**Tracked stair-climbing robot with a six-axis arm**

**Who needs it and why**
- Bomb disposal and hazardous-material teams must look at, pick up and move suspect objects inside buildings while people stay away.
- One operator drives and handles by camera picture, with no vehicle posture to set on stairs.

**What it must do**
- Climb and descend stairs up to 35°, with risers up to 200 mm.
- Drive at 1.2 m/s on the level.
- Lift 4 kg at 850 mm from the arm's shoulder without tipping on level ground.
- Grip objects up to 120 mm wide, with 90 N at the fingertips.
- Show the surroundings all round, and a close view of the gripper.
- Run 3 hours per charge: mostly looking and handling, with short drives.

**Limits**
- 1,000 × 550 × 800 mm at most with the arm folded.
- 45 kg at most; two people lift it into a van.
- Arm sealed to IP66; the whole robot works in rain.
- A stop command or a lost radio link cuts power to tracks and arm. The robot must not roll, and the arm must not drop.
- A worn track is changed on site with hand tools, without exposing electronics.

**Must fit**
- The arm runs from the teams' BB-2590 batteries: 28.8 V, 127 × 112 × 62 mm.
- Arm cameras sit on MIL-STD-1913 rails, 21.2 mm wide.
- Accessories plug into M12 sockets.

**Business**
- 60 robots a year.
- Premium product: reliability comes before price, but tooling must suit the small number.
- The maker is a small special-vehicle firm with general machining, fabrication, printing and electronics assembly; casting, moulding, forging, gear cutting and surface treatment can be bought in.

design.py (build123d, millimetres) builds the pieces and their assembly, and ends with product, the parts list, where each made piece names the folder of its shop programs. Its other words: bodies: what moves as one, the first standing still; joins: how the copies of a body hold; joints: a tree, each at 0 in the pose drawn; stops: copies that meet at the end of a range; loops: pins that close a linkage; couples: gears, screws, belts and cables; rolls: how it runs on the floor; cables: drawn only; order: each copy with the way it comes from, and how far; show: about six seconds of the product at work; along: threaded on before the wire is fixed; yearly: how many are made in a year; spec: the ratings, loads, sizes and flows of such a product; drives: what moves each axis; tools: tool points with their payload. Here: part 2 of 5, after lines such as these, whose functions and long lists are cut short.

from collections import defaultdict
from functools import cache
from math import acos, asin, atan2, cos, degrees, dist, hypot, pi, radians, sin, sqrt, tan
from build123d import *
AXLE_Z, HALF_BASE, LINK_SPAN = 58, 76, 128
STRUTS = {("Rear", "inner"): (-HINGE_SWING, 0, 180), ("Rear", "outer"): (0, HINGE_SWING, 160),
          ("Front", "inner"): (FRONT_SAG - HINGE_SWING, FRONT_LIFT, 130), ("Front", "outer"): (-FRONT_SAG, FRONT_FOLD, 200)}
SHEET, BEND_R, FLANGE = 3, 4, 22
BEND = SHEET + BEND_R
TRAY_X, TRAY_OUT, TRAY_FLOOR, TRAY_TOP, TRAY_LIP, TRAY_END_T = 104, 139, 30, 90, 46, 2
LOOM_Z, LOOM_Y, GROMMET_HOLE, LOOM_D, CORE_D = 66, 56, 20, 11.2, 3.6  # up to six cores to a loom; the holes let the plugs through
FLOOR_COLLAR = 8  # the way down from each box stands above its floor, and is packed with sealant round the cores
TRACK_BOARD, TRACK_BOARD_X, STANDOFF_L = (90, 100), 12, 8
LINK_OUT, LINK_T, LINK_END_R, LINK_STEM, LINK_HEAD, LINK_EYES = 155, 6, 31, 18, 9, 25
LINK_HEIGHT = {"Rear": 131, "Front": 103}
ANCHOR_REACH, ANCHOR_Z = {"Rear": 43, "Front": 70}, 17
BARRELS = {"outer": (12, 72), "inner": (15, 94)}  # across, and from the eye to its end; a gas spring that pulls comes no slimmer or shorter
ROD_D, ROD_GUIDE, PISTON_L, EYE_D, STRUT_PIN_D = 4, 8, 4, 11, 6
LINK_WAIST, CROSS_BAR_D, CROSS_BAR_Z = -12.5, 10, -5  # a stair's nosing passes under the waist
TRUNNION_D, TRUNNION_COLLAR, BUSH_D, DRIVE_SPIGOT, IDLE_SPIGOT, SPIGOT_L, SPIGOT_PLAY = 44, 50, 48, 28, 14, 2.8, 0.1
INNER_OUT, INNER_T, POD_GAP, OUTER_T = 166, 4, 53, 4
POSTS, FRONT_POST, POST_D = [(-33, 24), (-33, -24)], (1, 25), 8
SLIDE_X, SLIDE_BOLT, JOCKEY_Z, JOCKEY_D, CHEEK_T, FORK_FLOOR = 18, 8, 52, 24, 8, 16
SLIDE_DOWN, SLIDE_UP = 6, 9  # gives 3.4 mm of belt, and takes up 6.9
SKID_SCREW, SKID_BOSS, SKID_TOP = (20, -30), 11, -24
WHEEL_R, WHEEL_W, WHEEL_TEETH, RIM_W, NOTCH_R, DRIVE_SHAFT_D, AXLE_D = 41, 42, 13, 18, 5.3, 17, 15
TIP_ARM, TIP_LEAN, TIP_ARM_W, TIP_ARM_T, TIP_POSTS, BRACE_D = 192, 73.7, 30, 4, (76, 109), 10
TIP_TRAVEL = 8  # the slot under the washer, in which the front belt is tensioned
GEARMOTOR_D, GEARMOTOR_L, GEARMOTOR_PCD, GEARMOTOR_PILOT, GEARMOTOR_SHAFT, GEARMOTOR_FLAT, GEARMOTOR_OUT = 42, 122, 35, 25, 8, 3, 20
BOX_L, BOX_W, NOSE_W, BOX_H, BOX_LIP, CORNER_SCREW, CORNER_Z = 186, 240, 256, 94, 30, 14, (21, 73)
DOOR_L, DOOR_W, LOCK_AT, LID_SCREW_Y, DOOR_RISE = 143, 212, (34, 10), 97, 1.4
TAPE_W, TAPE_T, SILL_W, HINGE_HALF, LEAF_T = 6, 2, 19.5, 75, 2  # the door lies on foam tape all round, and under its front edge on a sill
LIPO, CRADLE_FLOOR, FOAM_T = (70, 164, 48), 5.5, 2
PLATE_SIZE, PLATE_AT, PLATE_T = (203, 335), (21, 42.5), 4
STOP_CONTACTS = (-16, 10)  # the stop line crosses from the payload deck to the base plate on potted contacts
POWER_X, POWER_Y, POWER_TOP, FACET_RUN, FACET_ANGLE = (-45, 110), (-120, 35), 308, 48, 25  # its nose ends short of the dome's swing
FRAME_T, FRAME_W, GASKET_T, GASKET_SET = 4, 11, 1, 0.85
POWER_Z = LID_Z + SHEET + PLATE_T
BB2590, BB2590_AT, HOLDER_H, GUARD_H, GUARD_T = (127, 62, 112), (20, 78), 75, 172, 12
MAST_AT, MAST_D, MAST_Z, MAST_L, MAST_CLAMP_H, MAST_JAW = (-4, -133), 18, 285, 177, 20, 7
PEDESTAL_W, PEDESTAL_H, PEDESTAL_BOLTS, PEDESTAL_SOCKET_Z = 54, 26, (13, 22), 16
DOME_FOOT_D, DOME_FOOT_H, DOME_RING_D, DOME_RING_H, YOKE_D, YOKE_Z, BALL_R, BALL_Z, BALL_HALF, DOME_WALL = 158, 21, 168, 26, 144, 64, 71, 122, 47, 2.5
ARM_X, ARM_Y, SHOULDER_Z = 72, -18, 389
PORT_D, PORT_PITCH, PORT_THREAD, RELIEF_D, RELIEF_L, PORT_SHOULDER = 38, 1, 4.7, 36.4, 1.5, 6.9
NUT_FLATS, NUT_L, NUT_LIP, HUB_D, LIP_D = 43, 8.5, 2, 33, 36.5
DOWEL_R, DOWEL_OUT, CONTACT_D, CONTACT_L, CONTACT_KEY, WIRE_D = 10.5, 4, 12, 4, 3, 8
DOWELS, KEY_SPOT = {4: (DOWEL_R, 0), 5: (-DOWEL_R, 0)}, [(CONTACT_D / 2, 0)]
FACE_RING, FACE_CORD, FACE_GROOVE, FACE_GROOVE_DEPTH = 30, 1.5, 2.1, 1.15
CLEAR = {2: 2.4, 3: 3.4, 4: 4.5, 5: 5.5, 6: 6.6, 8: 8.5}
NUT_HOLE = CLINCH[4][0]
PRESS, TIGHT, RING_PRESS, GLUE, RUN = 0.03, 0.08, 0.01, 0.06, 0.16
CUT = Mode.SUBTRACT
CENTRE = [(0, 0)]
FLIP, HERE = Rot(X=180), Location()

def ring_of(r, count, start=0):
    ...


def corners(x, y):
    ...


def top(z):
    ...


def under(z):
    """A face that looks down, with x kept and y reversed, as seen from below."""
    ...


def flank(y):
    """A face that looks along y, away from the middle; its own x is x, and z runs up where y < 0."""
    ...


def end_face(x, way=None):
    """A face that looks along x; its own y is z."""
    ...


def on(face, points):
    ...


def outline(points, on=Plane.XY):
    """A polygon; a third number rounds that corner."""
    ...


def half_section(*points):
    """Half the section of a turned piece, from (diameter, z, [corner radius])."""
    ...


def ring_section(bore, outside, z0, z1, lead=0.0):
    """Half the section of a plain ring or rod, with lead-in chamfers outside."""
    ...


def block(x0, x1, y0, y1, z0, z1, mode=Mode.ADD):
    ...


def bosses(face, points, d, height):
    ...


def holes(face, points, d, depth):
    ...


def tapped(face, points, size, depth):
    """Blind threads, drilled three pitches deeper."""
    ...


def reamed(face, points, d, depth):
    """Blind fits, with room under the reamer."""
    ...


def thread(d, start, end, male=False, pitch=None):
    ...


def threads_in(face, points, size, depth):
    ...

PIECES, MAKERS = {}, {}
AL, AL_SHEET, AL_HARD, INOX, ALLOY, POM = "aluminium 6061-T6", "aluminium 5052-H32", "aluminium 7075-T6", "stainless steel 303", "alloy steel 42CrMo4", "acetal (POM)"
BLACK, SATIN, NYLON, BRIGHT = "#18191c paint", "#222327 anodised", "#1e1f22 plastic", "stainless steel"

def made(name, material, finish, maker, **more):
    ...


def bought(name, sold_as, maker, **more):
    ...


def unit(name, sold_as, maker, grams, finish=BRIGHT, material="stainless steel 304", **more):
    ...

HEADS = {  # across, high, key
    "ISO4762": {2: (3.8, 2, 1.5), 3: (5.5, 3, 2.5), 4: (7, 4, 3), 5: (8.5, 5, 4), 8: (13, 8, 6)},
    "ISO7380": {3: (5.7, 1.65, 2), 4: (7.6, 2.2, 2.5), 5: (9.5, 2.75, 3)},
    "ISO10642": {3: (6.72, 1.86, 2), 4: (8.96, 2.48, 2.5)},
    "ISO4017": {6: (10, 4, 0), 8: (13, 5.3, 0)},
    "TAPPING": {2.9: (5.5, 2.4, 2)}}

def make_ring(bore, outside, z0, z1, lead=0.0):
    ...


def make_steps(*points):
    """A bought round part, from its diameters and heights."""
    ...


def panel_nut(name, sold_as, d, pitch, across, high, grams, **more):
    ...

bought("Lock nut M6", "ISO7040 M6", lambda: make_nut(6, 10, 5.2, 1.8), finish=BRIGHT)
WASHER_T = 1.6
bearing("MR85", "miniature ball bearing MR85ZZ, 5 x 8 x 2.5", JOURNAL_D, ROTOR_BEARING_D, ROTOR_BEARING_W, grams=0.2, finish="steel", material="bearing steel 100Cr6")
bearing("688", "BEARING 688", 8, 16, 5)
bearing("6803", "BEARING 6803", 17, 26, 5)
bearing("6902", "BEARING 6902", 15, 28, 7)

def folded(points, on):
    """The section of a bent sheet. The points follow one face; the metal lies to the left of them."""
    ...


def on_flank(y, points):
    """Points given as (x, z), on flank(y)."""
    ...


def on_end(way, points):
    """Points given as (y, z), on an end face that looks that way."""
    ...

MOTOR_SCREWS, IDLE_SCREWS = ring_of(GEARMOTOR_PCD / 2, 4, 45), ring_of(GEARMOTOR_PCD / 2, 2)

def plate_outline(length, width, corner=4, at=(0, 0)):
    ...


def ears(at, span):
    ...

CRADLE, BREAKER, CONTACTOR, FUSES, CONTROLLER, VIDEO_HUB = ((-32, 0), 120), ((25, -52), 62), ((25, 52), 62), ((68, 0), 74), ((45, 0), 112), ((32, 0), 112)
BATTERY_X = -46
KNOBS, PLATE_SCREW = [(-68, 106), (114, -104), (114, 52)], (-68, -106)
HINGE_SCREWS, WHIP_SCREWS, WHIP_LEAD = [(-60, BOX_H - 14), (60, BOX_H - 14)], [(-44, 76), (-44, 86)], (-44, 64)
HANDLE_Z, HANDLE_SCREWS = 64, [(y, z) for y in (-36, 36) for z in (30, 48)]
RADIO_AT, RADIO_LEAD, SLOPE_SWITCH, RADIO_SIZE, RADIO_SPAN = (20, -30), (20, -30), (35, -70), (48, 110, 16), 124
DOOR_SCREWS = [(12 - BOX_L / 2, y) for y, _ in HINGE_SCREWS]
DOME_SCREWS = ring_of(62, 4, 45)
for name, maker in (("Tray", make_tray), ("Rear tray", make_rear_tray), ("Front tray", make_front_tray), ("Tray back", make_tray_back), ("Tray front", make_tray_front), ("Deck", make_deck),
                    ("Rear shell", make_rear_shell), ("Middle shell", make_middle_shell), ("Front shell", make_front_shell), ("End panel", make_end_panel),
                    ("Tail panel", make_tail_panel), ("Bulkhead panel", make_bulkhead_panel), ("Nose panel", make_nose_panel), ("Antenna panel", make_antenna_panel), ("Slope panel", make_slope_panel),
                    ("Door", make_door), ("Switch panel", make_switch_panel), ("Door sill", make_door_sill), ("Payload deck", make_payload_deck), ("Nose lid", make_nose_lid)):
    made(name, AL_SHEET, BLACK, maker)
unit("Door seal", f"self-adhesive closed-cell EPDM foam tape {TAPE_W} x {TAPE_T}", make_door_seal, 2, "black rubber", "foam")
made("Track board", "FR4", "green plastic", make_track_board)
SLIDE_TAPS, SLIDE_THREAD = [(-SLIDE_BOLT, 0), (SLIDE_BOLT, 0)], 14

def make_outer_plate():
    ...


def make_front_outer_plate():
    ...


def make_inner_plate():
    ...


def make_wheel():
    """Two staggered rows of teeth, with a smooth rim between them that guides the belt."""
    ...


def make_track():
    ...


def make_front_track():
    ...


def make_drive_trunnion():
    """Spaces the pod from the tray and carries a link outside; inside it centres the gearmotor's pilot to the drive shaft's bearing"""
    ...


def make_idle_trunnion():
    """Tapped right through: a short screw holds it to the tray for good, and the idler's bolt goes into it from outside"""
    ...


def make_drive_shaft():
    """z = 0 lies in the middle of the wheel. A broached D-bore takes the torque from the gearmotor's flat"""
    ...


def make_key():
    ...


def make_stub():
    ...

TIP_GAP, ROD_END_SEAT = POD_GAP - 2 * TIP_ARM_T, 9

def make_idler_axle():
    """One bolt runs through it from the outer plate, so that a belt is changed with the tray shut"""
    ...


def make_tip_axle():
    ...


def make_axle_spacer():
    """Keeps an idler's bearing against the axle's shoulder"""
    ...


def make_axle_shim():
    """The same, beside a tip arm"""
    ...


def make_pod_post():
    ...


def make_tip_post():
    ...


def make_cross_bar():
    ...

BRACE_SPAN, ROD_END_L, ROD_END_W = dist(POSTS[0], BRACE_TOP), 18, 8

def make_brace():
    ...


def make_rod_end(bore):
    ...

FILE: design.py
def make_lower_sleeve():
    """One at each side keeps a brace's eye in the middle of its post; all slide off by hand"""
    return make_ring(POST_D + 0.1, POST_D + 3, 0, (POD_GAP - ROD_END_W) / 2 - 0.1)


def make_upper_sleeve():
    """The same, between the tip arms"""
    return make_ring(POST_D + 2.1, POST_D + 5, 0, (TIP_GAP - ROD_END_W) / 2 - 0.1)


def slide_slots():
    with BuildSketch() as slots, Locations(*[(x, (SLIDE_DOWN - SLIDE_UP) / 2) for x, _ in SLIDE_TAPS]):
        SlotCenterToCenter(SLIDE_DOWN + SLIDE_UP, CLEAR[6], rotation=90)
    return slots.sketch


def make_slide():
    """Lifts the top run of the belt; the close pair of bolts runs through its slots and clamps it between the plates."""
    half, x, low = POD_GAP / 2, SLIDE_BOLT + 6.5, -SLIDE_UP - 7
    with BuildPart() as slide:
        side = [(x, low, 3), (x, FORK_FLOOR - 3, 2), (7, FORK_FLOOR + 4.5, 10.5), (7, JOCKEY_Z + 7, 6.9)]
        extrude(outline(side + [(-p[0], *p[1:]) for p in side[::-1]]), half, both=True)
        block(-x, x, FORK_FLOOR, 2 * JOCKEY_Z, CHEEK_T - half, half - CHEEK_T, CUT)
        holes(top(half), [(0, JOCKEY_Z)], 5.98, POD_GAP)
        extrude(slide_slots(), half, both=True, mode=CUT)
    return slide.part


def make_tie_block():
    """Takes the close pair of bolts in the front pods, whose belts are tensioned at the tip"""
    half = POD_GAP / 2
    with BuildPart() as tie:
        extrude(plate_outline(2 * SLIDE_BOLT + 12, 12, 3), half, both=True)
        for face in (top(half), under(-half)):
            tapped(face, SLIDE_TAPS, 6, SLIDE_THREAD)
    return tie.part


def make_jockey_roller():
    end, rim = POD_GAP / 2 - CHEEK_T - 0.2, RIM_W / 2
    with BuildPart() as roller:
        half = [(JOCKEY_D, rim - 0.5), (JOCKEY_D - 1, rim), (12, rim), (12, end), (6.1, end)]
        revolve(half_section(*half, *[(d, -z) for d, z in half[::-1]]), Axis.Z)
    return roller.part


def make_skid():
    """Backs the bottom run on stair edges"""
    x, y = POSTS[1]
    with BuildPart() as skid:
        extrude(outline([(x - 7, y + 7, 6.5), (x - 7, y - 12, 3), (x + 2, -WHEEL_R, 10), (24, -WHEEL_R, 8), (30, y - 12, 3), (30, SKID_TOP, 6.5),
                         (x + 24, SKID_TOP, 12), (x + 7, y + 7, 6.5)]), RIM_W / 2, both=True)
        bosses(top(-POD_GAP / 2), [POSTS[1]], POST_D + 5, POD_GAP)
        bosses(top(-POD_GAP / 2), [SKID_SCREW], SKID_BOSS, POD_GAP)
        holes(top(POD_GAP / 2), [POSTS[1]], POST_D + 0.1, POD_GAP)
        for face, way in ((top(POD_GAP / 2), 1), (under(-POD_GAP / 2), -1)):
            holes(face, [(SKID_SCREW[0], way * SKID_SCREW[1])], 2.3, 12)
    return skid.part


def make_tip_arm():
    with BuildPart() as arm:
        with BuildSketch():
            SlotCenterPoint((TIP_ARM / 2, 0), (TIP_ARM, 0), TIP_ARM_W)
            with Locations((TIP_ARM, 0)):
                SlotCenterToCenter(TIP_TRAVEL, CLEAR[8], mode=CUT)
        extrude(amount=TIP_ARM_T)
        holes(top(TIP_ARM_T), CENTRE, AXLE_D + 0.25, TIP_ARM_T)
        holes(top(TIP_ARM_T), [(x, 0) for x in TIP_POSTS], CLEAR[6], TIP_ARM_T)
    return arm.part


def make_link(which):
    """Pivots on the end axles of two segments; its upright carries a strut to each."""
    x, r, h = LINK_SPAN / 2, LINK_END_R, LINK_HEIGHT[which]
    with BuildPart() as link:
        half = [(x, LINK_WAIST), (x, r), (LINK_STEM, r, 20), (LINK_STEM, h - LINK_HEAD, 8), (LINK_EYES + 9, h - LINK_HEAD, 7), (LINK_EYES + 9, h + LINK_HEAD, 7)]
        with BuildSketch() as plate:
            add(outline(half + [(-p[0], *p[1:]) for p in half[::-1]]))
            with Locations((-x, 0), (x, 0)):
                Circle(r)
            fillet(plate.vertices().filter_by_position(Axis.Y, LINK_WAIST - 0.1, LINK_WAIST + 0.1), 20)
        extrude(amount=LINK_T)
        holes(top(LINK_T), [(-x, 0), (x, 0)], BUSH_D, LINK_T)
        holes(top(LINK_T), [(-LINK_EYES, h), (LINK_EYES, h)], CLEAR[4], LINK_T)
        holes(top(LINK_T), [(0, CROSS_BAR_Z)], CLEAR[6], LINK_T)
    return link.part


def make_rear_link():
    return make_link("Rear")


def make_front_link():
    return make_link("Front")


def make_link_bush():
    end = INNER_OUT - LINK_OUT - 0.2
    with BuildPart() as bush:
        revolve(half_section((TRUNNION_D, 0), (BUSH_D - 0.6, 0), (BUSH_D + TIGHT, 0.6), (BUSH_D + TIGHT, LINK_T), (BUSH_D + 5, LINK_T), (BUSH_D + 5, end), (TRUNNION_D, end)), Axis.Z)
    return bush.part


STRUT_ROOM = LINK_OUT - TRAY_OUT
STRUT_PIN_L, PIN_HEAD, PIN_SLOT = STRUT_ROOM - 2 * WASHER_T, 2.5, (1.5, 1.2)


def make_strut_pin():
    """Screwed down on a thick washer; a screwdriver holds it by its slot."""
    d, neck, end = STRUT_PIN_D - 0.05, STRUT_PIN_L, STRUT_PIN_L + PIN_HEAD
    with BuildPart() as pin:
        revolve(half_section((0, 0), (d - 0.4, 0), (d, 0.2), (d, neck), (10, neck), (10, end - 0.7), (8.6, end), (0, end)), Axis.Z)
        tapped(under(0), CENTRE, 4, 8)
        block(-6, 6, -PIN_SLOT[0] / 2, PIN_SLOT[0] / 2, end - PIN_SLOT[1], end, CUT)
    return pin.part


def strut_length(which, angle):
    """From eye to eye, with the segment folded up by angle."""
    x, z, a = -ANCHOR_REACH[which], ANCHOR_Z, -radians(angle)
    return dist((x * cos(a) - z * sin(a), x * sin(a) + z * cos(a)), (LINK_SPAN / 2 - LINK_EYES, LINK_HEIGHT[which]))


def strut_eye():
    with Locations(Plane.XZ):
        Cylinder(EYE_D / 2, STRUT_PIN_L - 0.4)
        Cylinder(STRUT_PIN_D / 2, STRUT_ROOM, mode=CUT)


def strut_sizes(which, end):
    """Shut and drawn, from eye to eye, and the length of its rod."""
    down, up, _ = STRUTS[which, end]
    drawn = strut_length(which, down)
    return strut_length(which, up), drawn, round(drawn - BARRELS[end][1] + ROD_GUIDE + PISTON_L)


def make_strut_barrel(which, end):
    """The piston meets its ends at the ends of the hinge's swing."""
    (d, length), (shut, drawn, rod) = BARRELS[end], strut_sizes(which, end)
    floor, guide = shut - rod, drawn - rod + PISTON_L
    with BuildPart() as barrel:
        revolve(half_section((0, 4), (7, 4), (7, 8), (d, 10), (d, length - 1), (d - 2, length), (ROD_D + 0.1, length), (ROD_D + 0.1, guide), (d - 3, guide), (d - 3, floor), (0, floor)), Axis.Z)
        strut_eye()
    return barrel.part


def make_strut_rod(which, end):
    piston, length = BARRELS[end][0] - 3.1, strut_sizes(which, end)[2]
    with BuildPart() as rod:
        revolve(half_section((0, 4), (ROD_D, 4), (ROD_D, length - PISTON_L), (piston, length - PISTON_L), (piston, length), (0, length)), Axis.Z)
        strut_eye()
    return rod.part


def make_gearmotor():
    """Gearbox, motor and brake."""
    d, motor_end = GEARMOTOR_D, 18 - GEARMOTOR_L
    with BuildPart() as motor:
        revolve(half_section((GEARMOTOR_SHAFT + 0.1, 2), (GEARMOTOR_PILOT, 2), (GEARMOTOR_PILOT, 0), (d, 0), (d, -46), (d - 4, -46), (d - 4, motor_end), (d - 9, motor_end), (d - 9, -GEARMOTOR_L),
                             (0, -GEARMOTOR_L), (0, -12), (GEARMOTOR_SHAFT + 0.1, -12)), Axis.Z)
        holes(top(0), MOTOR_SCREWS, 4, 8)
    return motor.part


def make_gearmotor_shaft():
    with BuildPart() as shaft:
        revolve(ring_section(0, GEARMOTOR_SHAFT, -11.9, GEARMOTOR_OUT, 0.4), Axis.Z)
        block(GEARMOTOR_FLAT, GEARMOTOR_SHAFT, -5, 5, 5, GEARMOTOR_OUT, CUT)
    return shaft.part


def make_grommet(bore, wall=SHEET, collar=0):
    d = GROMMET_HOLE
    head = [(bore, collar), (bore + 3, collar), (bore + 5, 2)] if collar else [(bore, 2)]
    return make_steps(*head, (d + 3, 2), (d + 5, 0), (d, 0), (d, -wall), (d + 1.4, -wall), (d - 1, -wall - 2.5), (bore, -wall - 2.5))


for name, maker in (("Outer plate", make_outer_plate), ("Front outer plate", make_front_outer_plate), ("Inner plate", make_inner_plate), ("Tip arm", make_tip_arm), ("Rear link", make_rear_link),
                    ("Front link", make_front_link), ("Slide", make_slide), ("Tie block", make_tie_block), ("Drive trunnion", make_drive_trunnion), ("Idle trunnion", make_idle_trunnion)):
    made(name, AL, SATIN, maker)
for name, maker in (("Idler axle", make_idler_axle), ("Tip axle", make_tip_axle), ("Stub", make_stub), ("Pod post", make_pod_post), ("Tip post", make_tip_post), ("Cross bar", make_cross_bar),
                    ("Brace", make_brace), ("Drive shaft", make_drive_shaft), ("Axle spacer", make_axle_spacer), ("Axle shim", make_axle_shim),
                    ("Lower sleeve", make_lower_sleeve), ("Upper sleeve", make_upper_sleeve)):
    made(name, AL_HARD, "aluminium", maker)
for name, maker in (("Wheel", make_wheel), ("Jockey roller", make_jockey_roller), ("Skid", make_skid), ("Link bush", make_link_bush)):
    made(name, POM, NYLON, maker)
made("Strut pin", ALLOY, "zinc steel", make_strut_pin)
made("Track", "rubber NR", "black rubber", make_track)
made("Front track", "rubber NR", "black rubber", make_front_track)
GEARMOTOR = "geared DC motor 42 mm, 12 V 75 W brushed, 19:1, 325 rpm, 2.2 N m at 9 A, with a spring-applied brake of 0.14 N m, 12 V 4 W"
unit("Gearmotor", GEARMOTOR, make_gearmotor, 525, "zinc steel", threads=threads_in(top(0), MOTOR_SCREWS, 4, 8))
unit("Gearmotor shaft", GEARMOTOR, make_gearmotor_shaft, 12, "steel")
unit("Key", "parallel key DIN 6885 A 5 x 5 x 20", make_key, 3.7, "steel", "steel C45")
for name, bore in (("Lower rod end", POST_D), ("Upper rod end", POST_D + 2)):
    unit(name, f"eye end fitting M6 male, bore {bore}", lambda d=bore: make_rod_end(d), 14, threads=[thread(6, (ROD_END_L, 0, 0), (ROD_END_L + 12, 0, 0), True)])
for (which, end), (_, _, newtons) in STRUTS.items():
    shut, drawn, _ = strut_sizes(which, end)
    kind, grams = ("gas traction spring", 52) if end == "inner" else ("gas spring", 32)
    sold_as = f"{kind} {ROD_D}/{BARRELS[end][0]} with eyes, stroke {drawn - shut:.0f}, {newtons} N, with end damping"
    unit(f"{which} {end} strut barrel", sold_as, lambda key=(which, end): make_strut_barrel(*key), grams, BLACK)
    unit(f"{which} {end} strut rod", sold_as, lambda key=(which, end): make_strut_rod(*key), 16, "chrome")
unit("Grommet", "split rubber grommet 20 x 13", lambda: make_grommet(13), 1.8, "black rubber", "rubber EPDM")
unit("Floor grommet", f"split rubber sealing grommet 20 x 13 with a collar {FLOOR_COLLAR} high", lambda: make_grommet(13, SHEET, FLOOR_COLLAR), 3, "black rubber", "rubber EPDM")
unit("Loom grommet", "split rubber sealing and strain relief grommet 20 for up to six cores of 3.6", lambda: make_grommet(LOOM_D, TRAY_END_T), 2.6, "black rubber", "rubber EPDM")
unit("Blind grommet", "blind rubber grommet 20", lambda: make_grommet(0, TRAY_END_T), 3, "black rubber", "rubber EPDM")
bought("Standoff", f"STANDOFF M3x{STANDOFF_L}", lambda: make_ring(3, 4.2, 0, STANDOFF_L))


# ---------------------------------------------------------------- Bought fittings and electrics
EAR_T = 2


def make_module(size, span, fins=0):
    """A boxed unit that stands on z = 0, with an ear at each end of its length."""
    x, y, z = size
    with BuildPart() as module:
        extrude(plate_outline(x, y, 3), z)
        extrude(plate_outline(14, span + 12), EAR_T)
        holes(top(EAR_T), ears((0, 0), span), CLEAR[4], EAR_T)
        if fins:
            with BuildSketch(top(z)), GridLocations(1, (y - 20) / (fins - 1), 1, fins):
                Rectangle(x, (y - 20) / fins / 2)
            extrude(amount=-5, mode=CUT)
    return module.part


def module(name, sold_as, size, span, grams, fins=0, finish=NYLON):
    unit(name, sold_as, lambda: make_module(size, span, fins), grams, finish, AL if fins else "ABS V0")


def make_brick(size):
    with BuildPart() as brick:
        extrude(plate_outline(*size[:2], 3), size[2])
        fillet(brick.edges().group_by(Axis.Z)[-1], 2)
    return brick.part


def panel_unit(name, sold_as, d, behind, front, grams, finish=BRIGHT, pitch=1):
    """Screws into a tapped wall at z = 0; front is its outline from there outward."""
    unit(name, sold_as, lambda: make_steps((0, -behind), (d, -behind), (d, 0), *front), grams, finish, threads=[thread(d, (0, 0, 0), (0, 0, -behind), True, pitch)])


def make_cradle():
    """Takes the drive battery; its strap runs through the channel underneath"""
    x, y, _ = LIPO
    with BuildPart() as cradle:
        extrude(plate_outline(x + 6, y + 6), 24)
        block(-x / 2 - 0.4, x / 2 + 0.4, -y / 2 - 0.4, y / 2 + 0.4, CRADLE_FLOOR, 24, CUT)
        for z0, z1 in ((0, 2), (CRADLE_FLOOR, 24)):
            block(-x, x, -11, 11, z0, z1, CUT)
        for side in (-1, 1):
            block(side * x / 2, side * x, -11, 11, 0, 24, CUT)
        screws = [(a - BATTERY_X, b) for a, b in ears(*CRADLE)]
        holes(top(CRADLE_FLOOR), screws, CLEAR[4], CRADLE_FLOOR)
        holes(top(CRADLE_FLOOR), screws, 9, CRADLE_FLOOR - 3)
    return cradle.part


def make_foam_pad():
    with BuildPart() as pad:
        extrude(plate_outline(*LIPO[:2], 3), FOAM_T)
    return pad.part


def make_strap():
    x, z = LIPO[0] / 2, LIPO[2] + CRADLE_FLOOR + FOAM_T
    with BuildPart() as strap:
        block(-x - 1.5, x + 1.5, -10, 10, 0.5, z + 1.5)
        block(-x, x, -10, 10, 2, z, CUT)
    return strap.part


KNUCKLE_R, LOCK_SQUARE, LOCK_GRIP = 3, 7, 9.5
LOCK_END = under(-LOCK_GRIP - 1.8)


def make_hinge_leaf(fixed):
    """The knuckle lies on the y axis; the fixed leaf hangs down, the other lies under the door."""
    r = KNUCKLE_R
    with BuildPart() as leaf:
        for y0, y1 in ((-HINGE_HALF, -25.2), (25.2, HINGE_HALF)) if fixed else ((-25, 25),):
            bosses(flank(-1).offset(-1 - y1), CENTRE, 2 * r, y1 - y0)
            block(*((r + 0.5 - LEAF_T, r + 0.5, y0, y1, -5, 0) if fixed else (0, 6, y0, y1, -LEAF_T, 0)))
        if fixed:
            block(r + 0.5 - LEAF_T, r + 0.5, -HINGE_HALF, HINGE_HALF, -20, -4)
            holes(end_face(r + 0.5), [(y, z - BOX_H - DOOR_RISE) for y, z in HINGE_SCREWS], CLEAR[3], LEAF_T)
        else:
            block(r + 1.5, 22, -HINGE_HALF, HINGE_HALF, -LEAF_T, 0)
            holes(top(0), [(x + BOX_L / 2 + r + 0.5, y) for x, y in DOOR_SCREWS], CLEAR[3], LEAF_T)
    return leaf.part


def make_lock_core():
    with BuildPart() as core:
        revolve(ring_section(0, 10, -LOCK_GRIP, 2.5), Axis.Z)
        block(-0.7, 0.7, -3.5, 3.5, -1, 3, CUT)
        block(-LOCK_SQUARE / 2, LOCK_SQUARE / 2, -LOCK_SQUARE / 2, LOCK_SQUARE / 2, LOCK_END.origin.Z, -LOCK_GRIP)
        holes(LOCK_END, CENTRE, 4, 7.4)
    return core.part


def make_lock_cam():
    """Its ramped nose draws the door down on the tape."""
    with BuildPart() as cam:
        extrude(outline([(-7, -7, 5), (26, -7, 3), (26, 7, 3), (-7, 7, 5)]), 2, dir=(0, 0, 1))
        with BuildSketch(top(2)), Locations((19, 0)):
            Rectangle(10, 12)
        extrude(amount=LOCK_GRIP - 2 * SHEET - DOOR_RISE, taper=60)
        Box(LOCK_SQUARE + 0.1, LOCK_SQUARE + 0.1, 4, mode=CUT)
    return cam.part


BAIL_D, BAIL_HALF, BAIL_REACH, BAIL_OFF, BAIL_GRIP = 8, 56, 55, 8, 14  # raised, it leaves a hand 104 x 54


def make_handle_plate():
    """Lies on a wall at z = 0, with the bail's axis along x."""
    x = BAIL_HALF - BAIL_D
    with BuildPart() as plate:
        extrude(plate_outline(2 * x, 50, 4, (0, -17)), LEAF_T)
        for way in (-1, 1):
            with BuildSketch(end_face(way * x)), Locations((0, BAIL_OFF)):
                Circle(BAIL_OFF - 1)
                Circle(BAIL_D / 2 + 0.15, mode=CUT)
            extrude(amount=-22)
        holes(top(LEAF_T), [(y, z - HANDLE_Z) for y, z in HANDLE_SCREWS], CLEAR[5], LEAF_T)
    return plate.part


def make_handle_bail():
    x, y = BAIL_HALF, -BAIL_REACH
    with BuildPart() as bail:
        with BuildLine(top(BAIL_OFF)) as rod:
            FilletPolyline((x - 28, 0), (x, 0), (x, y), (-x, y), (-x, 0), (28 - x, 0), radius=7)
        with BuildSketch(Plane(rod.line @ 0, z_dir=rod.line % 0)):
            Circle(BAIL_D / 2)
        sweep(path=rod.line)
        bosses(end_face(10 - x, 1), [(y, BAIL_OFF)], BAIL_GRIP, 2 * x - 20)
    return bail.part


def make_video_radio():
    with BuildPart() as radio:
        add(make_module(RADIO_SIZE, RADIO_SPAN, 12))
        bosses(end_face(RADIO_SIZE[0] / 2), [(y, 7) for y in (-36, -12, 12, 36)], 6, 5)  # its sockets
    return radio.part


def make_nose_camera(lens):
    with BuildPart() as camera:
        block(-27, 27, -17, 17, -30, 0)
        revolve(half_section((0, 0), (19.5, 0), (19.5, 5), (lens, 5), (lens - 4, 6), (0, 6.5)), Axis.Z)
        holes(top(0), [(-22, 0), (22, 0)], 3, 8)
    return camera.part


def make_whip():
    """A swivel antenna on a block that is screwed to a wall at z = 0; it stands along y."""
    x, y = WHIP_SCREWS[0]
    with BuildPart() as whip:
        block(x - 8, x + 8, y - 17, y + 16, 0, 16)
        stem = half_section((0, 0), (13, 0), (13, 10), (15, 10), (15, 16), (12, 18), (11, 40), (8, 102), (6, 104), (0, 104))
        revolve(Plane((x, y + 16, 8), (1, 0, 0), (0, 1, 0)) * stem, Axis((x, 0, 8), (0, 1, 0)))
        holes(under(0), [(a, -b) for a, b in WHIP_SCREWS], 3, 8)
    return whip.part


def make_knob():
    with BuildPart() as knob:
        revolve(half_section((0, -10), (5, -10), (5, 0), (13, 0), (10, 10), (0, 10)), Axis.Z)
        with BuildSketch(top(10)):
            SlotOverall(24, 10)
        extrude(amount=4)
    return knob.part


made("Battery cradle", "PA12", NYLON, make_cradle)
unit("Drive battery", "lithium polymer battery 11.1 V 12 Ah with protection board and thermistor", lambda: make_brick(LIPO), 900, "#23406e plastic", "ABS V0")
unit("Foam pad", "self-adhesive foam pad 70 x 164 x 2", make_foam_pad, 3, "black rubber", "foam")
unit("Battery strap", "hook and loop strap 20 wide", make_strap, 6, NYLON, "fabric")
module("Breaker", "circuit breaker switch 120 A 12 V", (44, 48, 34), BREAKER[1], 110)
module("Contactor", "contactor 12 V 120 A with coil diode, 3 A control fuse and distribution studs", (44, 48, 46), CONTACTOR[1], 220)
module("Fuse block", "fuse block 12 V 100 A with three blade fuses of 30 A and a return bar", (30, 60, 30), FUSES[1], 60)
module("Controller", "microcontroller unit 12 V 2 W with battery monitor and stall protection", (64, 98, 24), CONTROLLER[1], 130)
module("Video hub", "video switch 12 V 3 W with RS-485", (56, 98, 26), VIDEO_HUB[1], 150)
unit("Video radio", "video and control radio 2.4 GHz, 12 V 8 W, with a fail-safe stop relay of two contacts 3 A, in a finned case", make_video_radio, 190, SATIN, AL)
HINGE = "torque hinge 150 long with a stop at 110 degrees"
unit("Hinge fixed leaf", HINGE, lambda: make_hinge_leaf(True), 48)
unit("Hinge door leaf", HINGE, lambda: make_hinge_leaf(False), 42)
LOCK = "sealed cam lock M16, quarter turn with detents"
unit("Lock body", LOCK, lambda: make_steps((10.1, -6), (16, -6), (16, 0), (24, 0), (22, 3), (10.1, 3)), 12, "blackened steel", threads=[thread(16, (0, 0, 0), (0, 0, -6), True, 1)])
unit("Lock core", LOCK, make_lock_core, 5, threads=threads_in(LOCK_END, CENTRE, 4, 7.4))
unit("Lock cam", "cam for a cam lock, 26 long", make_lock_cam, 8)
HANDLE = "folding chest handle 120 wide with a rubber grip and a stop at 90 degrees, for 500 N"
unit("Handle", HANDLE, make_handle_plate, 45, "aluminium", AL)
unit("Handle bail", HANDLE, make_handle_bail, 50, "black rubber", AL)
panel_unit("Key switch", "key switch M16, 12 V 4 A", 16, 24, [(24, 0), (22, 4), (11, 4), (11, 3), (0, 3)], 26, "blackened steel")
panel_unit("Rotary switch", "sealed rotary switch M16, 36 V 20 A", 16, 12, [(24, 0), (24, 4), (17, 4), (15, 14), (0, 14)], 22, "blackened steel")
panel_unit("Push button", "push button M8, 12 V 1 A", 8, 14, [(12, 0), (12, 2), (6, 2), (6, 5), (0, 5)], 5)
for colour in ("white", "green", "red", "yellow"):
    panel_unit(f"{colour.title()} lamp", f"{colour} LED panel lamp M8, 12 to 30 V 0.3 W with resistor", 8, 12, [(11, 0), (10, 2), (7, 2), (5, 6), (0, 7)], 3, f"{colour} plastic")
unit("Drive camera", "drive camera 170 degrees, 12 V 1 W", lambda: make_nose_camera(14), 60, NYLON, "ABS", threads=threads_in(top(0), [(-22, 0), (22, 0)], 3, 8))
unit("Thermal camera", "thermal camera 12 V 1.5 W", lambda: make_nose_camera(17), 80, NYLON, "ABS", threads=threads_in(top(0), [(-22, 0), (22, 0)], 3, 8))
unit("Whip antenna", "whip antenna 2.4 GHz on a wall block", make_whip, 26, NYLON, "ABS", threads=threads_in(under(0), [(a, -b) for a, b in WHIP_SCREWS], 3, 8))
unit("Wing knob", "wing knob M5 x 10", make_knob, 5, NYLON, "PA6-GF30", threads=[thread(5, (0, 0, 0), (0, 0, -10), True)])

# ---------------------------------------------------------------- The arm's power box, in the middle segment's frame
POWER_REAR = end_face(POWER_X[0])
POWER_FOOT, POWER_EAVE = POWER_Z + GASKET_SET, POWER_TOP - SHEET
FACET_X = POWER_X[1] - FACET_RUN * tan(radians(FACET_ANGLE))
POWER_WALL = [(POWER_X[0], POWER_Y[0]), (FACET_X, POWER_Y[0]), (POWER_X[1], POWER_Y[0] + FACET_RUN), (POWER_X[1], POWER_Y[1]), (POWER_X[0], POWER_Y[1])]
FRAME_MID = SHEET + FRAME_W / 2
FRAME_X, FRAME_Y = ((low + FRAME_MID, high - FRAME_MID) for low, high in (POWER_X, POWER_Y))
FRAME_SCREWS = [(x, y) for x in (FRAME_X[0], 24) for y in FRAME_Y] + [(FRAME_X[0], -42), (80, FRAME_Y[0]), (FRAME_X[1], -62), (FRAME_X[1] - 2, FRAME_Y[1] - 0.5)]
SMA_D, SMA_PITCH, SMA_HOLE, GLAND_D, GLAND_PITCH, GLAND_AXIS, GLAND_L = 6.35, 0.706, 6.5, 16, 1.5, 13, 26  # SMA: 1/4-36 UNS
# On the rear wall, as (y, z)
ARM_SOCKETS, CAPPED_SOCKETS, TETHER_AT, MAIN_SWITCH = [(-70, 276)], [(-28, 276), (6, 276), (-64, 240)], (-22, 240), (-96, 243)
SMA_SOCKETS, POWER_LAMPS = [(-32, 211), (-8, 211)], [(-67, 214), (-95, 214)]
REAR_CAMERA_AT = (20, 248)  # its lens stands out past the antenna's lead beside it
MAST_SCREWS = [(MAST_AT[0] - 26, MAST_Z + MAST_CLAMP_H / 2), (MAST_AT[0] - 16, MAST_Z + MAST_CLAMP_H / 2)]
PEDESTAL_SCREWS = corners(*PEDESTAL_BOLTS)
BATTERY_LEAD, BATTERY_SOCKET = (6, POWER_Z + 24), end_face(BB2590[0] / 2).shift_origin((BB2590[0] / 2, 0, 44))  # on the front wall as (y, z), and on the battery's end
SUPPLY, COMPUTER, ARM_RADIO = ((62, -42.5), 112), ((19, -42.5), 112), ((-16, -42.5), 76)
HOLDER_SCREWS = [(x, BB2590[1] / 2 + GUARD_T + 10) for x in (-45, 45)] + [(BB2590[0] / 2 + 11, 0)]
PLATE_THREADS = ears(*SUPPLY) + ears(*COMPUTER) + ears(*ARM_RADIO) + [(x + BB2590_AT[0], y + BB2590_AT[1]) for x, y in HOLDER_SCREWS]


def make_base_plate():
    with BuildPart() as plate:
        extrude(plate_outline(*PLATE_SIZE, 10, PLATE_AT), PLATE_T)
        extrude(plate_outline(BB2590[0] - 16, BB2590[1] - 12, 10, BB2590_AT), PLATE_T, mode=CUT)  # under the battery holder
        holes(top(PLATE_T), [*KNOBS, PLATE_SCREW], CLEAR[5], PLATE_T)
        holes(top(PLATE_T), FRAME_SCREWS, CLEAR[4], PLATE_T)
        holes(top(PLATE_T), PLATE_THREADS, 4, PLATE_T)
        contact_seat(Plane((*STOP_CONTACTS, PLATE_T)))
    return plate.part


def power_outline(inset):
    with BuildSketch() as sketch:
        Polygon(*POWER_WALL, align=None)
        if inset:
            offset(amount=-inset, kind=Kind.INTERSECTION)
        fillet(sketch.vertices().filter_by(lambda corner: corner.X > 0), max(BEND - inset, 3))
    return sketch.sketch


def make_power_box():
    """Sides and front in one piece; rear panel, roof and floor frame are TIG-welded to it, tight all round, and dressed flush."""
    with BuildPart() as box:
        extrude(folded(POWER_WALL, top(POWER_FOOT)), POWER_EAVE - POWER_FOOT, dir=(0, 0, 1))
        holes(flank(POWER_Y[0]), MAST_SCREWS, NUT_HOLE, SHEET)
        holes(end_face(POWER_X[1]), [BATTERY_LEAD], GLAND_D + 0.3, SHEET)
    return box.part

def make_power_panel():
    with BuildPart() as wall:
        block(POWER_X[0], POWER_X[0] + SHEET, POWER_Y[0] + SHEET, POWER_Y[1] - SHEET, POWER_FOOT, POWER_EAVE)
        for spots, d in ((ARM_SOCKETS + CAPPED_SOCKETS, 12), ([TETHER_AT, MAIN_SWITCH, REAR_CAMERA_AT], 16), (SMA_SOCKETS, SMA_HOLE), (POWER_LAMPS, 8)):
            holes(POWER_REAR, on_end(-1, spots), d, SHEET)
    return wall.part


def make_power_roof():
    with BuildPart() as roof:
        extrude(power_outline(0), SHEET)
        holes(top(SHEET), [(x + ARM_X, y + ARM_Y) for x, y in PEDESTAL_SCREWS], CLEAR[5], SHEET)
    return roof.part


def floor_ring(inset, thick, hole):
    extrude(power_outline(inset), thick)
    extrude(power_outline(SHEET + FRAME_W), thick, mode=CUT)
    holes(top(thick), FRAME_SCREWS, hole, thick)


def make_floor_frame():
    """Takes the screws that draw the power box down on its gasket"""
    with BuildPart() as frame:
        floor_ring(SHEET, FRAME_T, 4)
    return frame.part


def make_box_gasket():
    with BuildPart() as gasket:
        floor_ring(0, GASKET_T, CLEAR[4])
    return gasket.part


def make_doubler():
    """Spreads the arm's moment under the roof of the power box; it is bonded there, which seals the screws' holes"""
    with BuildPart() as plate:
        extrude(plate_outline(80, 80, 5, (-11, 0)), 8)
        holes(top(8), PEDESTAL_SCREWS, 5, 8)
    return plate.part


def make_elbow_gland():
    """The cable leaves it along x."""
    with BuildPart() as gland:
        revolve(half_section((0, -9), (GLAND_D, -9), (GLAND_D, 0), (21, 0), (21, 3), (GLAND_D, 3), (GLAND_D, GLAND_AXIS + 8, 6), (0, GLAND_AXIS + 8)), Axis.Z)
        bosses(end_face(0, 1), [(0, GLAND_AXIS)], 14, GLAND_L - 12)
        bosses(end_face(GLAND_L - 12), [(0, GLAND_AXIS)], 18, 12)
    return gland.part


BAR_ANTENNA_Z, BAR_ANTENNA_D, LATCH_Z, LATCH_PAD, LATCH_SCREWS = 134, 12, 55, 8, [(-18, 0), (18, 0)]
GUARD_Y, HOLDER_FOOT = BB2590[1] / 2 + 0.4, 4


def make_battery_holder():
    """An open pocket, with a tall back that guards the battery and carries the second antenna."""
    x, y, _ = (v / 2 + 0.4 for v in BB2590)
    with BuildPart() as holder:
        extrude(plate_outline(2 * x + 6, 2 * y + 6, 3), HOLDER_H)
        back = [(-x - 3, 0), (x - 18, 0), (x - 18, GUARD_H - 14, 8), (x - 26, GUARD_H, 6), (24 - x, GUARD_H, 12), (-x - 3, GUARD_H - 28, 14)]
        extrude(outline(back, Plane.XZ.offset(-y)), GUARD_T, dir=(0, 1, 0))
        with BuildSketch(flank(y + GUARD_T)), Locations((-10, -72)):
            RectangleRounded(96, 132, 6)
        extrude(amount=3 - GUARD_T, mode=CUT)
        block(-52, 52, y + GUARD_T - 1, y + GUARD_T + 17, 0, HOLDER_FOOT)
        block(x, x + 18, -8, 8, 0, HOLDER_FOOT)
        block(-x, x, -y, y, 3, HOLDER_H, CUT)
        block(0, x + 3, -y, y, 9, HOLDER_H, CUT)
        holes(top(HOLDER_FOOT), HOLDER_SCREWS, CLEAR[4], HOLDER_FOOT)
        for at in (-45, 30):
            block(at - 4, at + 4, y - 17, y, BAR_ANTENNA_Z - 9, BAR_ANTENNA_Z + 9)
        holes(Plane((50, y - 8, BAR_ANTENNA_Z), z_dir=(1, 0, 0)), CENTRE, BAR_ANTENNA_D + 0.3, 110)
        block(-x - LATCH_PAD, -x, -23, 23, LATCH_Z - 10, LATCH_Z + 10)
        holes(end_face(-x - LATCH_PAD), [(y, z + LATCH_Z) for y, z in LATCH_SCREWS], 2.3, LATCH_PAD - 1)
        with BuildSketch(flank(-1).offset(-y - 1)), Locations((-4, GUARD_H - 15)):
            SlotOverall(22, 13, rotation=90)
            SlotOverall(18, 9, rotation=90, mode=CUT)
        extrude(amount=2)
    return holder.part


def make_arm_battery():
    """Lies on its side, with its socket forward."""
    with BuildPart() as battery:
        add(make_brick(BB2590))
        holes(BATTERY_SOCKET, CENTRE, 16, 6)
    return battery.part


def make_latch():
    """Its tongue hooks over the top of the battery."""
    reach = 3 + BB2590[2] - LATCH_Z
    with BuildPart() as latch:
        block(-23, 23, -10, 10, 0, 3.2)
        block(-12, 12, -18, 16, 3.2, 10)
        block(-7, 7, 0, reach + 2, 0, 2)
        block(-7, 7, reach, reach + 2, -LATCH_PAD - 9, 0)
        holes(top(3.2), LATCH_SCREWS, 3.2, 3.2)
    return latch.part


def make_mast_clamp():
    """The two mounting screws draw the slit shut."""
    y0, x0 = POWER_Y[0] - MAST_AT[1], MAST_SCREWS[0][0] - MAST_AT[0] - 12
    with BuildPart() as clamp:
        extrude(outline([(x0, y0), (x0, -MAST_JAW, 2), (-10, -MAST_JAW, 4), (-7, -12, 4), (12, -12, 9), (12, y0, 2)]), MAST_CLAMP_H, dir=(0, 0, 1))
        holes(top(MAST_CLAMP_H), CENTRE, MAST_D, MAST_CLAMP_H)
        block(x0, 0, -0.6, 0.6, 0, MAST_CLAMP_H, CUT)
        holes(flank(-12), [(x - MAST_AT[0], z - MAST_Z) for x, z in MAST_SCREWS], CLEAR[4], 12 + y0)
    return clamp.part


def make_angle_plug():
    with BuildPart() as plug:
        revolve(half_section((0, 0), (9, 0), (9, -7), (7, -7), (7, -16), (0, -16)), Axis.Z)
        bosses(Plane((4, 0, -12), z_dir=(-1, 0, 0)), CENTRE, 8, 26)
        holes(top(0), CENTRE, SMA_D, 5)
    return plug.part


for name, maker in (("Base plate", make_base_plate), ("Power box", make_power_box), ("Power panel", make_power_panel), ("Power roof", make_power_roof), ("Floor frame", make_floor_frame)):
    made(name, AL_SHEET, BLACK, maker)
made("Box gasket", "rubber EPDM", "black rubber", make_box_gasket)
made("Doubler", AL, "aluminium", make_doubler)
made("Battery holder", "PA12", NYLON, make_battery_holder)
made("Mast clamp", AL, SATIN, make_mast_clamp)
module("Arm supply", "power module 18 to 36 V in, 28 V 6 A out, with fuse, stop relay and brake chopper", (40, 98, 40), SUPPLY[1], 260, 8)
module("Arm computer", "single board computer with Ethernet switch, two 100BASE-T1 ports, a 28 V camera outlet and RS-485 master, 28 V 8 W", (40, 98, 56), COMPUTER[1], 240, 8)
module("Arm radio", "data radio 915 MHz and 2.4 GHz with Ethernet, 28 V 5 W", (26, 62, 12), ARM_RADIO[1], 40)
unit("Arm battery", "BB-2590 lithium-ion battery 28.8 V 10 Ah with protection and thermistor", make_arm_battery, 1400, "#b3a48a plastic", "ABS V0")
unit("Battery plug", "keyed six-pin push-in plug for a BB-2590, 12 A", lambda: make_steps((0, -6), (15, -6), (16.05, -5), (16.05, 0), (22, 0), (22, 10), (10, 14), (0, 14)), 14, NYLON, "PA6-GF30")
unit("Battery latch", "over-centre battery latch", make_latch, 40, "blackened steel")
SOCKET_OUT = 12
panel_unit("Socket", "M12 hybrid panel socket, 2 pins 30 V 12 A and 4 signal pins", 12, 5, [(17, 0), (17, 3), (12, 3), (12, SOCKET_OUT), (0, SOCKET_OUT)], 12)
PIECES["Socket"]["threads"].append(thread(12, (0, 0, SOCKET_OUT), (0, 0, 3), True, 1))
SCREWED_ON = [thread(12, (0, 0, 4), (0, 0, SOCKET_OUT), pitch=1)]
PLUG_L = 52
unit("Plug", "M12 cable plug, keyed", lambda: make_steps((12, 4), (16, 4), (16, 15), (13, 15), (13, 18), (17, 18), (17, 24), (15, 24), (15, 40), (17, 40), (17, 46), (11, PLUG_L), (0, PLUG_L), (0, SOCKET_OUT), (12, SOCKET_OUT)), 34, threads=SCREWED_ON)
unit("Camera plug", "M12 overmoulded cable plug, keyed", lambda: make_steps((12, 4), (15, 4), (15, 14), (12, 14), (12, 20), (17, 20), (17, PLUG_L), (0, PLUG_L), (0, SOCKET_OUT), (12, SOCKET_OUT)), 22, SATIN, threads=SCREWED_ON)
unit("Socket cap", "M12 sealing cap", lambda: make_steps((12, 4), (19, 4), (19, 14), (17, 15), (0, 15), (0, SOCKET_OUT), (12, SOCKET_OUT)), 5, "aluminium", AL, threads=SCREWED_ON)
panel_unit("Rear camera", "sealed bulkhead camera M16, 120 degrees, 100BASE-T1, 12 to 30 V 2 W", 16, 14, [(20, 0), (20, 35), (15, 35), (15, 36), (0, 36)], 45, "blackened steel")
panel_unit("Tether socket", "tether socket M16 with cap, 36 V 20 A", 16, 10, [(26, 0), (26, 4), (22, 4), (22, 14), (27, 14), (27, 38), (22, 40), (0, 40)], 60, "blackened steel")
unit("Antenna socket", "sealed SMA bulkhead socket, 1/4-36, with its cable plug", lambda: make_steps((0, -8), (SMA_D, -8), (SMA_D, 0), (10, 0), (10, 2), (SMA_D, 2), (SMA_D, 6), (9, 6), (9, 14), (6, 14), (6, 20), (0, 20)),
     6, "gold", "brass C360", threads=[thread(SMA_D, (0, 0, 0), (0, 0, -8), True, SMA_PITCH)])
panel_nut("SMA nut", "SMA nut 1/4-36", SMA_D, SMA_PITCH, 8, 2, 0.5, finish="gold", material="brass C360")
unit("Cable gland", "elbow cable gland M16 x 1.5 for 5 to 9 mm, IP68, with its sealing ring", make_elbow_gland, 12, NYLON, "PA6", threads=[thread(GLAND_D, (0, 0, 0), (0, 0, -9), True, GLAND_PITCH)])
panel_nut("Gland nut", "gland nut M16 x 1.5", GLAND_D, GLAND_PITCH, 22, 5, 2, finish=NYLON, material="PA6")
unit("Mast antenna", "915 MHz glass fibre mast antenna", lambda: make_steps((0, -64), (SMA_D, -64), (SMA_D, -59), (10, -59), (10, -52), (11, -52), (11, 0), (MAST_D, 0), (MAST_D, MAST_L - 1), (MAST_D - 2, MAST_L), (0, MAST_L)),
     70, NYLON, "PA6-GF30", threads=[thread(SMA_D, (0, 0, -59), (0, 0, -64), True, SMA_PITCH)])
unit("Angle plug", "SMA right-angle plug", make_angle_plug, 12, "gold", "brass C360", threads=[thread(SMA_D, (0, 0, 0), (0, 0, -5), pitch=SMA_PITCH)])
unit("Bar antenna", "2.4 GHz stick antenna", lambda: make_steps((0, 0), (7, 0), (BAR_ANTENNA_D, 20), (BAR_ANTENNA_D, 175), (9, 178), (0, 178)), 26, NYLON, "ABS")

# ---------------------------------------------------------------- Dome camera, z from the lid
RING_TOP = DOME_FOOT_H + DOME_RING_H
PAN_Z, GIMBAL_D, GIMBAL_L = DOME_FOOT_H + 3, 40, 20
GIMBAL_SCREWS, RING_SCREWS = ring_of(14, 3, 90), ring_of(68, 3)
CHEEK_IN, CHEEK_OUT = BALL_HALF + 0.8, BALL_HALF + 3.8
COVER_SCREWS, BALL_SCREWS = [(0, BALL_Z + 36), (0, BALL_Z - 30)], corners(30, 44)
BALL_SIDE, TILT_SEAT, TILT_CUP_D, TILT_FLOOR, PIVOT_BOSS, PIVOT_SEAT = 6, flank(GIMBAL_L - CHEEK_IN), 46, 3, 40, (16.03, 5)
TILT_PIN_D = 7.975  # 8 f7, a slip fit in the bearing 688
# Rain off the ball gathers in the yoke's sump, drops through spouts outside a dam round the pan motor, and leaves by weep slots outside the foot.
SUMP_D, SPOUTS, SPOUT_D, SPOUT_L, DAM_H, WEEP = 66, ring_of(30, 3, 90), 5, 5, 12, (14, 2.4)


def make_dome_foot():
    """Bedded in sealant on the lid, as is the base on it."""
    d, h, w = DOME_FOOT_D, DOME_FOOT_H, DOME_WALL
    with BuildPart() as foot:
        revolve(half_section((d - 2 * w, 0), (d + 4, 0), (d + 4, 6, 2), (d, 6), (d, h), (20, h), (20, h - w), (d - 2 * w, h - w)), Axis.Z)
        bosses(top(0), DOME_SCREWS, 9, h - 1)
        bosses(top(h - 9), RING_SCREWS, 8, 8)
        holes(under(0), DOME_SCREWS, 2.3, 10)
        holes(top(h), RING_SCREWS, 2.3, 8)
        holes(top(h), GIMBAL_SCREWS, 8, w)
    return foot.part


def make_dome_base():
    d, z0, z1, w = DOME_RING_D, DOME_FOOT_H, RING_TOP, DOME_WALL
    with BuildPart() as base:
        revolve(half_section((10, z0), (d, z0, 3), (d, z1), (d - 2 * w, z1), (d - 2 * w, PAN_Z), (10, PAN_Z)), Axis.Z)
        holes(top(PAN_Z), RING_SCREWS + GIMBAL_SCREWS, CLEAR[3], 3)
        revolve(ring_section(GIMBAL_D + 2, GIMBAL_D + 2 + 2 * w, PAN_Z, PAN_Z + DAM_H), Axis.Z)
        with BuildSketch(top(z0)), PolarLocations((DOME_FOOT_D + WEEP[1]) / 2 - 0.3, 6, 30):
            SlotOverall(*WEEP, rotation=90)
        extrude(amount=PAN_Z - z0, mode=CUT)
    return base.part


def dome_skin(less=0):
    """The yoke's outside above its skirt: a slight taper that runs into the ball's sphere."""
    r = YOKE_D / 2 - less
    with BuildSketch(Plane.XZ) as skin:
        with BuildLine():
            Polyline((0, BALL_Z + r), (0, YOKE_Z - less), (r - 2, YOKE_Z - less), (r, BALL_Z))
            RadiusArc((r, BALL_Z), (0, BALL_Z + r), -r)
        make_face()
    return skin.sketch


def make_dome_yoke():
    d, w, z0, hub = DOME_RING_D - 1, DOME_WALL, RING_TOP + 0.8, PAN_Z + GIMBAL_L
    with BuildPart() as yoke:
        revolve(dome_skin(), Axis.Z)
        for side in (-1, 1):
            block(-d, d, side * CHEEK_OUT, side * d, 0, 2 * BALL_Z, CUT)
        block(-d, d, -CHEEK_IN, CHEEK_IN, YOKE_Z, 2 * BALL_Z, CUT)
        revolve(half_section((d - 2 * w - 2, z0), (d, z0), (d, z0 + 2), (YOKE_D - 4, YOKE_Z), (0, YOKE_Z), (0, hub), (SUMP_D + 2 * w, hub), (SUMP_D + 2 * w, hub + 10), (92, YOKE_Z - w), (YOKE_D - 7, YOKE_Z - w)), Axis.Z)
        with Locations((0, 0, BALL_Z)):
            add(make_ball_skin(BALL_R + 1, CHEEK_IN), mode=CUT)
        holes(top(YOKE_Z), GIMBAL_SCREWS, CLEAR[3], YOKE_Z)
        holes(top(YOKE_Z), CENTRE, SUMP_D, YOKE_Z - hub - 3)
        bosses(top(hub - SPOUT_L), SPOUTS, SPOUT_D + 3, SPOUT_L)
        holes(top(hub + 3), SPOUTS, SPOUT_D, SPOUT_L + 3)
        for side in (-1, 1):
            face = flank(side * CHEEK_OUT)
            bosses(face, on_flank(side, COVER_SCREWS), 8, 5)
            holes(face.offset(5), on_flank(side, COVER_SCREWS), 2.3, 5 + CHEEK_OUT - CHEEK_IN)  # right through, behind the ball
            holes(face, on_flank(side, [(0, BALL_Z)]), 8, 3)
        holes(flank(-CHEEK_OUT), [(x, z + BALL_Z) for x, z in GIMBAL_SCREWS], CLEAR[3], 3)
        holes(top(YOKE_Z), [(12, -CHEEK_OUT - 7)], 8, 6)
    return yoke.part


def make_yoke_cover():
    """Lies on the near cheek; the far one is the same, turned round."""
    with BuildPart() as cover:
        revolve(dome_skin(), Axis.Z)
        revolve(dome_skin(DOME_WALL), Axis.Z, mode=CUT)
        with BuildPart(mode=Mode.PRIVATE) as posts:
            bosses(flank(-CHEEK_OUT - 5), COVER_SCREWS, 10, YOKE_D)
            revolve(dome_skin(1), Axis.Z, mode=Mode.INTERSECT)
        add(posts.part)
        block(-YOKE_D, YOKE_D, -CHEEK_OUT, YOKE_D, 0, 2 * BALL_Z, CUT)
        block(-YOKE_D, YOKE_D, -YOKE_D, YOKE_D, 0, YOKE_Z + 0.3, CUT)
        holes(flank(-YOKE_D), COVER_SCREWS, 6.2, YOKE_D - CHEEK_OUT - 7.5)
        holes(flank(-YOKE_D), COVER_SCREWS, CLEAR[3], YOKE_D)
    return cover.part


def make_ball_skin(r, half):
    """A sphere about the y axis, flat on both sides."""
    with BuildPart() as skin:
        with BuildSketch():
            Circle(r)
            Rectangle(r, 2 * half, align=(Align.MIN, Align.CENTER), mode=Mode.INTERSECT)
        revolve(axis=Axis.Y)
    return skin.part


def ball_half(way):
    skin = make_ball_skin(BALL_R, BALL_HALF)
    add(skin)
    add(make_ball_skin(BALL_R - DOME_WALL, BALL_HALF - BALL_SIDE), mode=CUT)
    bosses(end_face(0, way), BALL_SCREWS, 11, BALL_R)
    add(skin, mode=Mode.INTERSECT)
    block(0, -way * YOKE_D, -YOKE_D, YOKE_D, -YOKE_D, YOKE_D, CUT)
    holes(flank(way * BALL_HALF), CENTRE, (PIVOT_BOSS if way > 0 else TILT_CUP_D) + 0.5, BALL_SIDE)  # each half carries one whole pivot seat, and is notched for the other's


ZOOM, ZOOM_FRONT, WINDOW_D = (80, 48, 52), 52, 44


def make_ball_front():
    """The tilt motor sits in a cup, and is screwed to its floor; the driver comes through the notch in the far side."""
    floor, depth = TILT_SEAT.offset(-TILT_FLOOR), BALL_HALF + TILT_SEAT.origin.Y
    with BuildPart() as half:
        ball_half(1)
        bosses(floor, CENTRE, TILT_CUP_D, depth + TILT_FLOOR)
        holes(flank(-BALL_HALF), CENTRE, GIMBAL_D + 0.6, depth)
        holes(TILT_SEAT, CENTRE, 8, TILT_FLOOR)
        with Locations(*[p * FLIP for p in on(floor, GIMBAL_SCREWS)]):
            CounterSinkHole(CLEAR[3] / 2, HEADS["ISO10642"][3][0] / 2, TILT_FLOOR, 90)
        with BuildPart(mode=Mode.PRIVATE) as socket:
            block(ZOOM_FRONT - 25, BALL_R, -ZOOM[1] / 2 - 2, ZOOM[1] / 2 + 2, -ZOOM[2] / 2 - 2, ZOOM[2] / 2 + 2)
            add(make_ball_skin(BALL_R - 1, BALL_HALF), mode=Mode.INTERSECT)
        add(socket.part)
        block(0, ZOOM_FRONT, -ZOOM[1] / 2 - 0.1, ZOOM[1] / 2 + 0.1, -ZOOM[2] / 2 - 0.1, ZOOM[2] / 2 + 0.1, CUT)
        holes(end_face(BALL_R), CENTRE, WINDOW_D + 0.2, 8)
        holes(end_face(BALL_R), CENTRE, WINDOW_D - 6, BALL_R - ZOOM_FRONT)
        holes(end_face(0, -1), BALL_SCREWS, 2.3, 12)
    return half.part


def make_ball_back():
    with BuildPart() as half:
        ball_half(-1)
        bosses(flank(BALL_HALF - BALL_SIDE), CENTRE, PIVOT_BOSS, BALL_SIDE)
        holes(flank(BALL_HALF), CENTRE, *PIVOT_SEAT)
        holes(flank(BALL_HALF), CENTRE, 13, BALL_SIDE)
        with BuildPart(mode=Mode.PRIVATE) as post:  # keeps the zoom block in its socket
            bosses(end_face(ZOOM_FRONT - ZOOM[0]), CENTRE, 14, BALL_R)
            add(make_ball_skin(BALL_R - 1, BALL_HALF), mode=Mode.INTERSECT)
        add(post.part)
        holes(end_face(-BALL_R), BALL_SCREWS, 7, BALL_R - 4)
        holes(end_face(-BALL_R), BALL_SCREWS, CLEAR[3], BALL_R)
    return half.part


def make_gimbal(moving):
    """A hollow-shaft motor with a slip ring in it: case from z = 0, turning face at the top."""
    z0, z1 = (GIMBAL_L - 5.8, GIMBAL_L) if moving else (0, GIMBAL_L - 6)
    with BuildPart() as part:
        revolve(ring_section(8, GIMBAL_D - 3 * moving, z0, z1, 0.4), Axis.Z)
        holes(top(z1), GIMBAL_SCREWS, 3, z1 - z0)
    return part.part


def make_zoom_block():
    with BuildPart() as camera:
        block(ZOOM_FRONT - ZOOM[0], ZOOM_FRONT, -ZOOM[1] / 2, ZOOM[1] / 2, -ZOOM[2] / 2, ZOOM[2] / 2)
        bosses(end_face(ZOOM_FRONT), CENTRE, WINDOW_D - 8, 9)
    return camera.part


made("Dome foot", "PA12", NYLON, make_dome_foot)
made("Dome base", "PA12", "#e8e8e8 plastic", make_dome_base)
for name, maker in (("Dome yoke", make_dome_yoke), ("Yoke cover", make_yoke_cover), ("Ball front", make_ball_front), ("Ball back", make_ball_back)):
    made(name, "PA12", NYLON, maker)
GIMBAL = "gimbal servo motor 40 x 20, 12 V 4 W, 0.2 N m, with bearings, encoder, driver and slip ring"
unit("Gimbal case", GIMBAL, lambda: make_gimbal(False), 62, "blackened steel", threads=threads_in(under(0), [(x, -y) for x, y in GIMBAL_SCREWS], 3, 8))
unit("Gimbal rotor", GIMBAL, lambda: make_gimbal(True), 20, "aluminium", threads=threads_in(top(GIMBAL_L), GIMBAL_SCREWS, 3, 5.8))
unit("Dowel 8x12", "ground stainless pin 8 f7 x 12", lambda: make_ring(0, TILT_PIN_D, 0, 12, 0.5), 4.7)
unit("Zoom block", "block camera with 18x zoom, 12 V 4 W", make_zoom_block, 230, "blackened steel", "ABS")
unit("Dome window", "glass disc 44 x 2", lambda: make_ring(0, WINDOW_D, 0, 2), 7.5, "clear", "glass")


# ---------------------------------------------------------------- Arm couplings
def port_section():
    """The threaded end of a male coupling; its face lies at z = 0 and it runs toward -z."""
    return [(PORT_D - 1.4, 0), (PORT_D, -0.7), (PORT_D, -PORT_THREAD), (RELIEF_D, -PORT_THREAD), (RELIEF_D, -PORT_THREAD - RELIEF_L), (PORT_D, -PORT_THREAD - RELIEF_L)]


def contact_seat(face):
    """The contact block stops on its floor, and its key lies toward the thin dowel."""
    holes(face, CENTRE, CONTACT_D, CONTACT_L)
    holes(face, KEY_SPOT, CONTACT_KEY, CONTACT_L)


def make_contact_block():
    with BuildPart() as insert:
        revolve(ring_section(0, CONTACT_D - GLUE, -CONTACT_L, 0, 0.3), Axis.Z)
        bosses(under(0), KEY_SPOT, CONTACT_KEY - GLUE, CONTACT_L)
    return insert.part


def port(face, wire_depth):
    """Cuts the relief, the dowel holes, the contact seat and the seal groove into a boss of PORT_D."""
    waste = half_section(*port_section(), (PORT_D, -PORT_SHOULDER), (PORT_D + 8, -PORT_SHOULDER), (PORT_D + 8, 0))
    revolve(face * waste, Axis(face.origin, face.z_dir), mode=CUT)
    for d, spot in DOWELS.items():
        reamed(face, [spot], d + 0.03, DOWEL_OUT + 1)
    contact_seat(face)
    holes(face, CENTRE, WIRE_D, wire_depth)
    seal_groove(face)


def seal_groove(face):
    middle = FACE_RING + FACE_CORD
    revolve(face * ring_section(middle - FACE_GROOVE, middle + FACE_GROOVE, -FACE_GROOVE_DEPTH, 0), Axis(face.origin, face.z_dir), mode=CUT)


def port_thread(face):
    return thread(PORT_D, face.origin, face.origin - face.z_dir * PORT_THREAD, True, PORT_PITCH)


def make_captive_nut():
    """z = 0 is the coupling face."""
    back, front = -2 * NUT_LIP, NUT_L - 2 * NUT_LIP
    with BuildPart() as nut:
        with BuildSketch(top(back)):
            RegularPolygon(NUT_FLATS / 2, 12, major_radius=False)
        extrude(amount=NUT_L)
        revolve(half_section((HUB_D + 0.4, back), (NUT_FLATS - 1, back), (NUT_FLATS + 1, back + 1), (NUT_FLATS + 1, front - 1), (NUT_FLATS - 1, front), (PORT_D, front),
                             (PORT_D, 0), (PORT_D + 0.4, 0), (PORT_D + 0.4, -NUT_LIP), (HUB_D + 0.4, -NUT_LIP)), Axis.Z, mode=Mode.INTERSECT)
    return nut.part
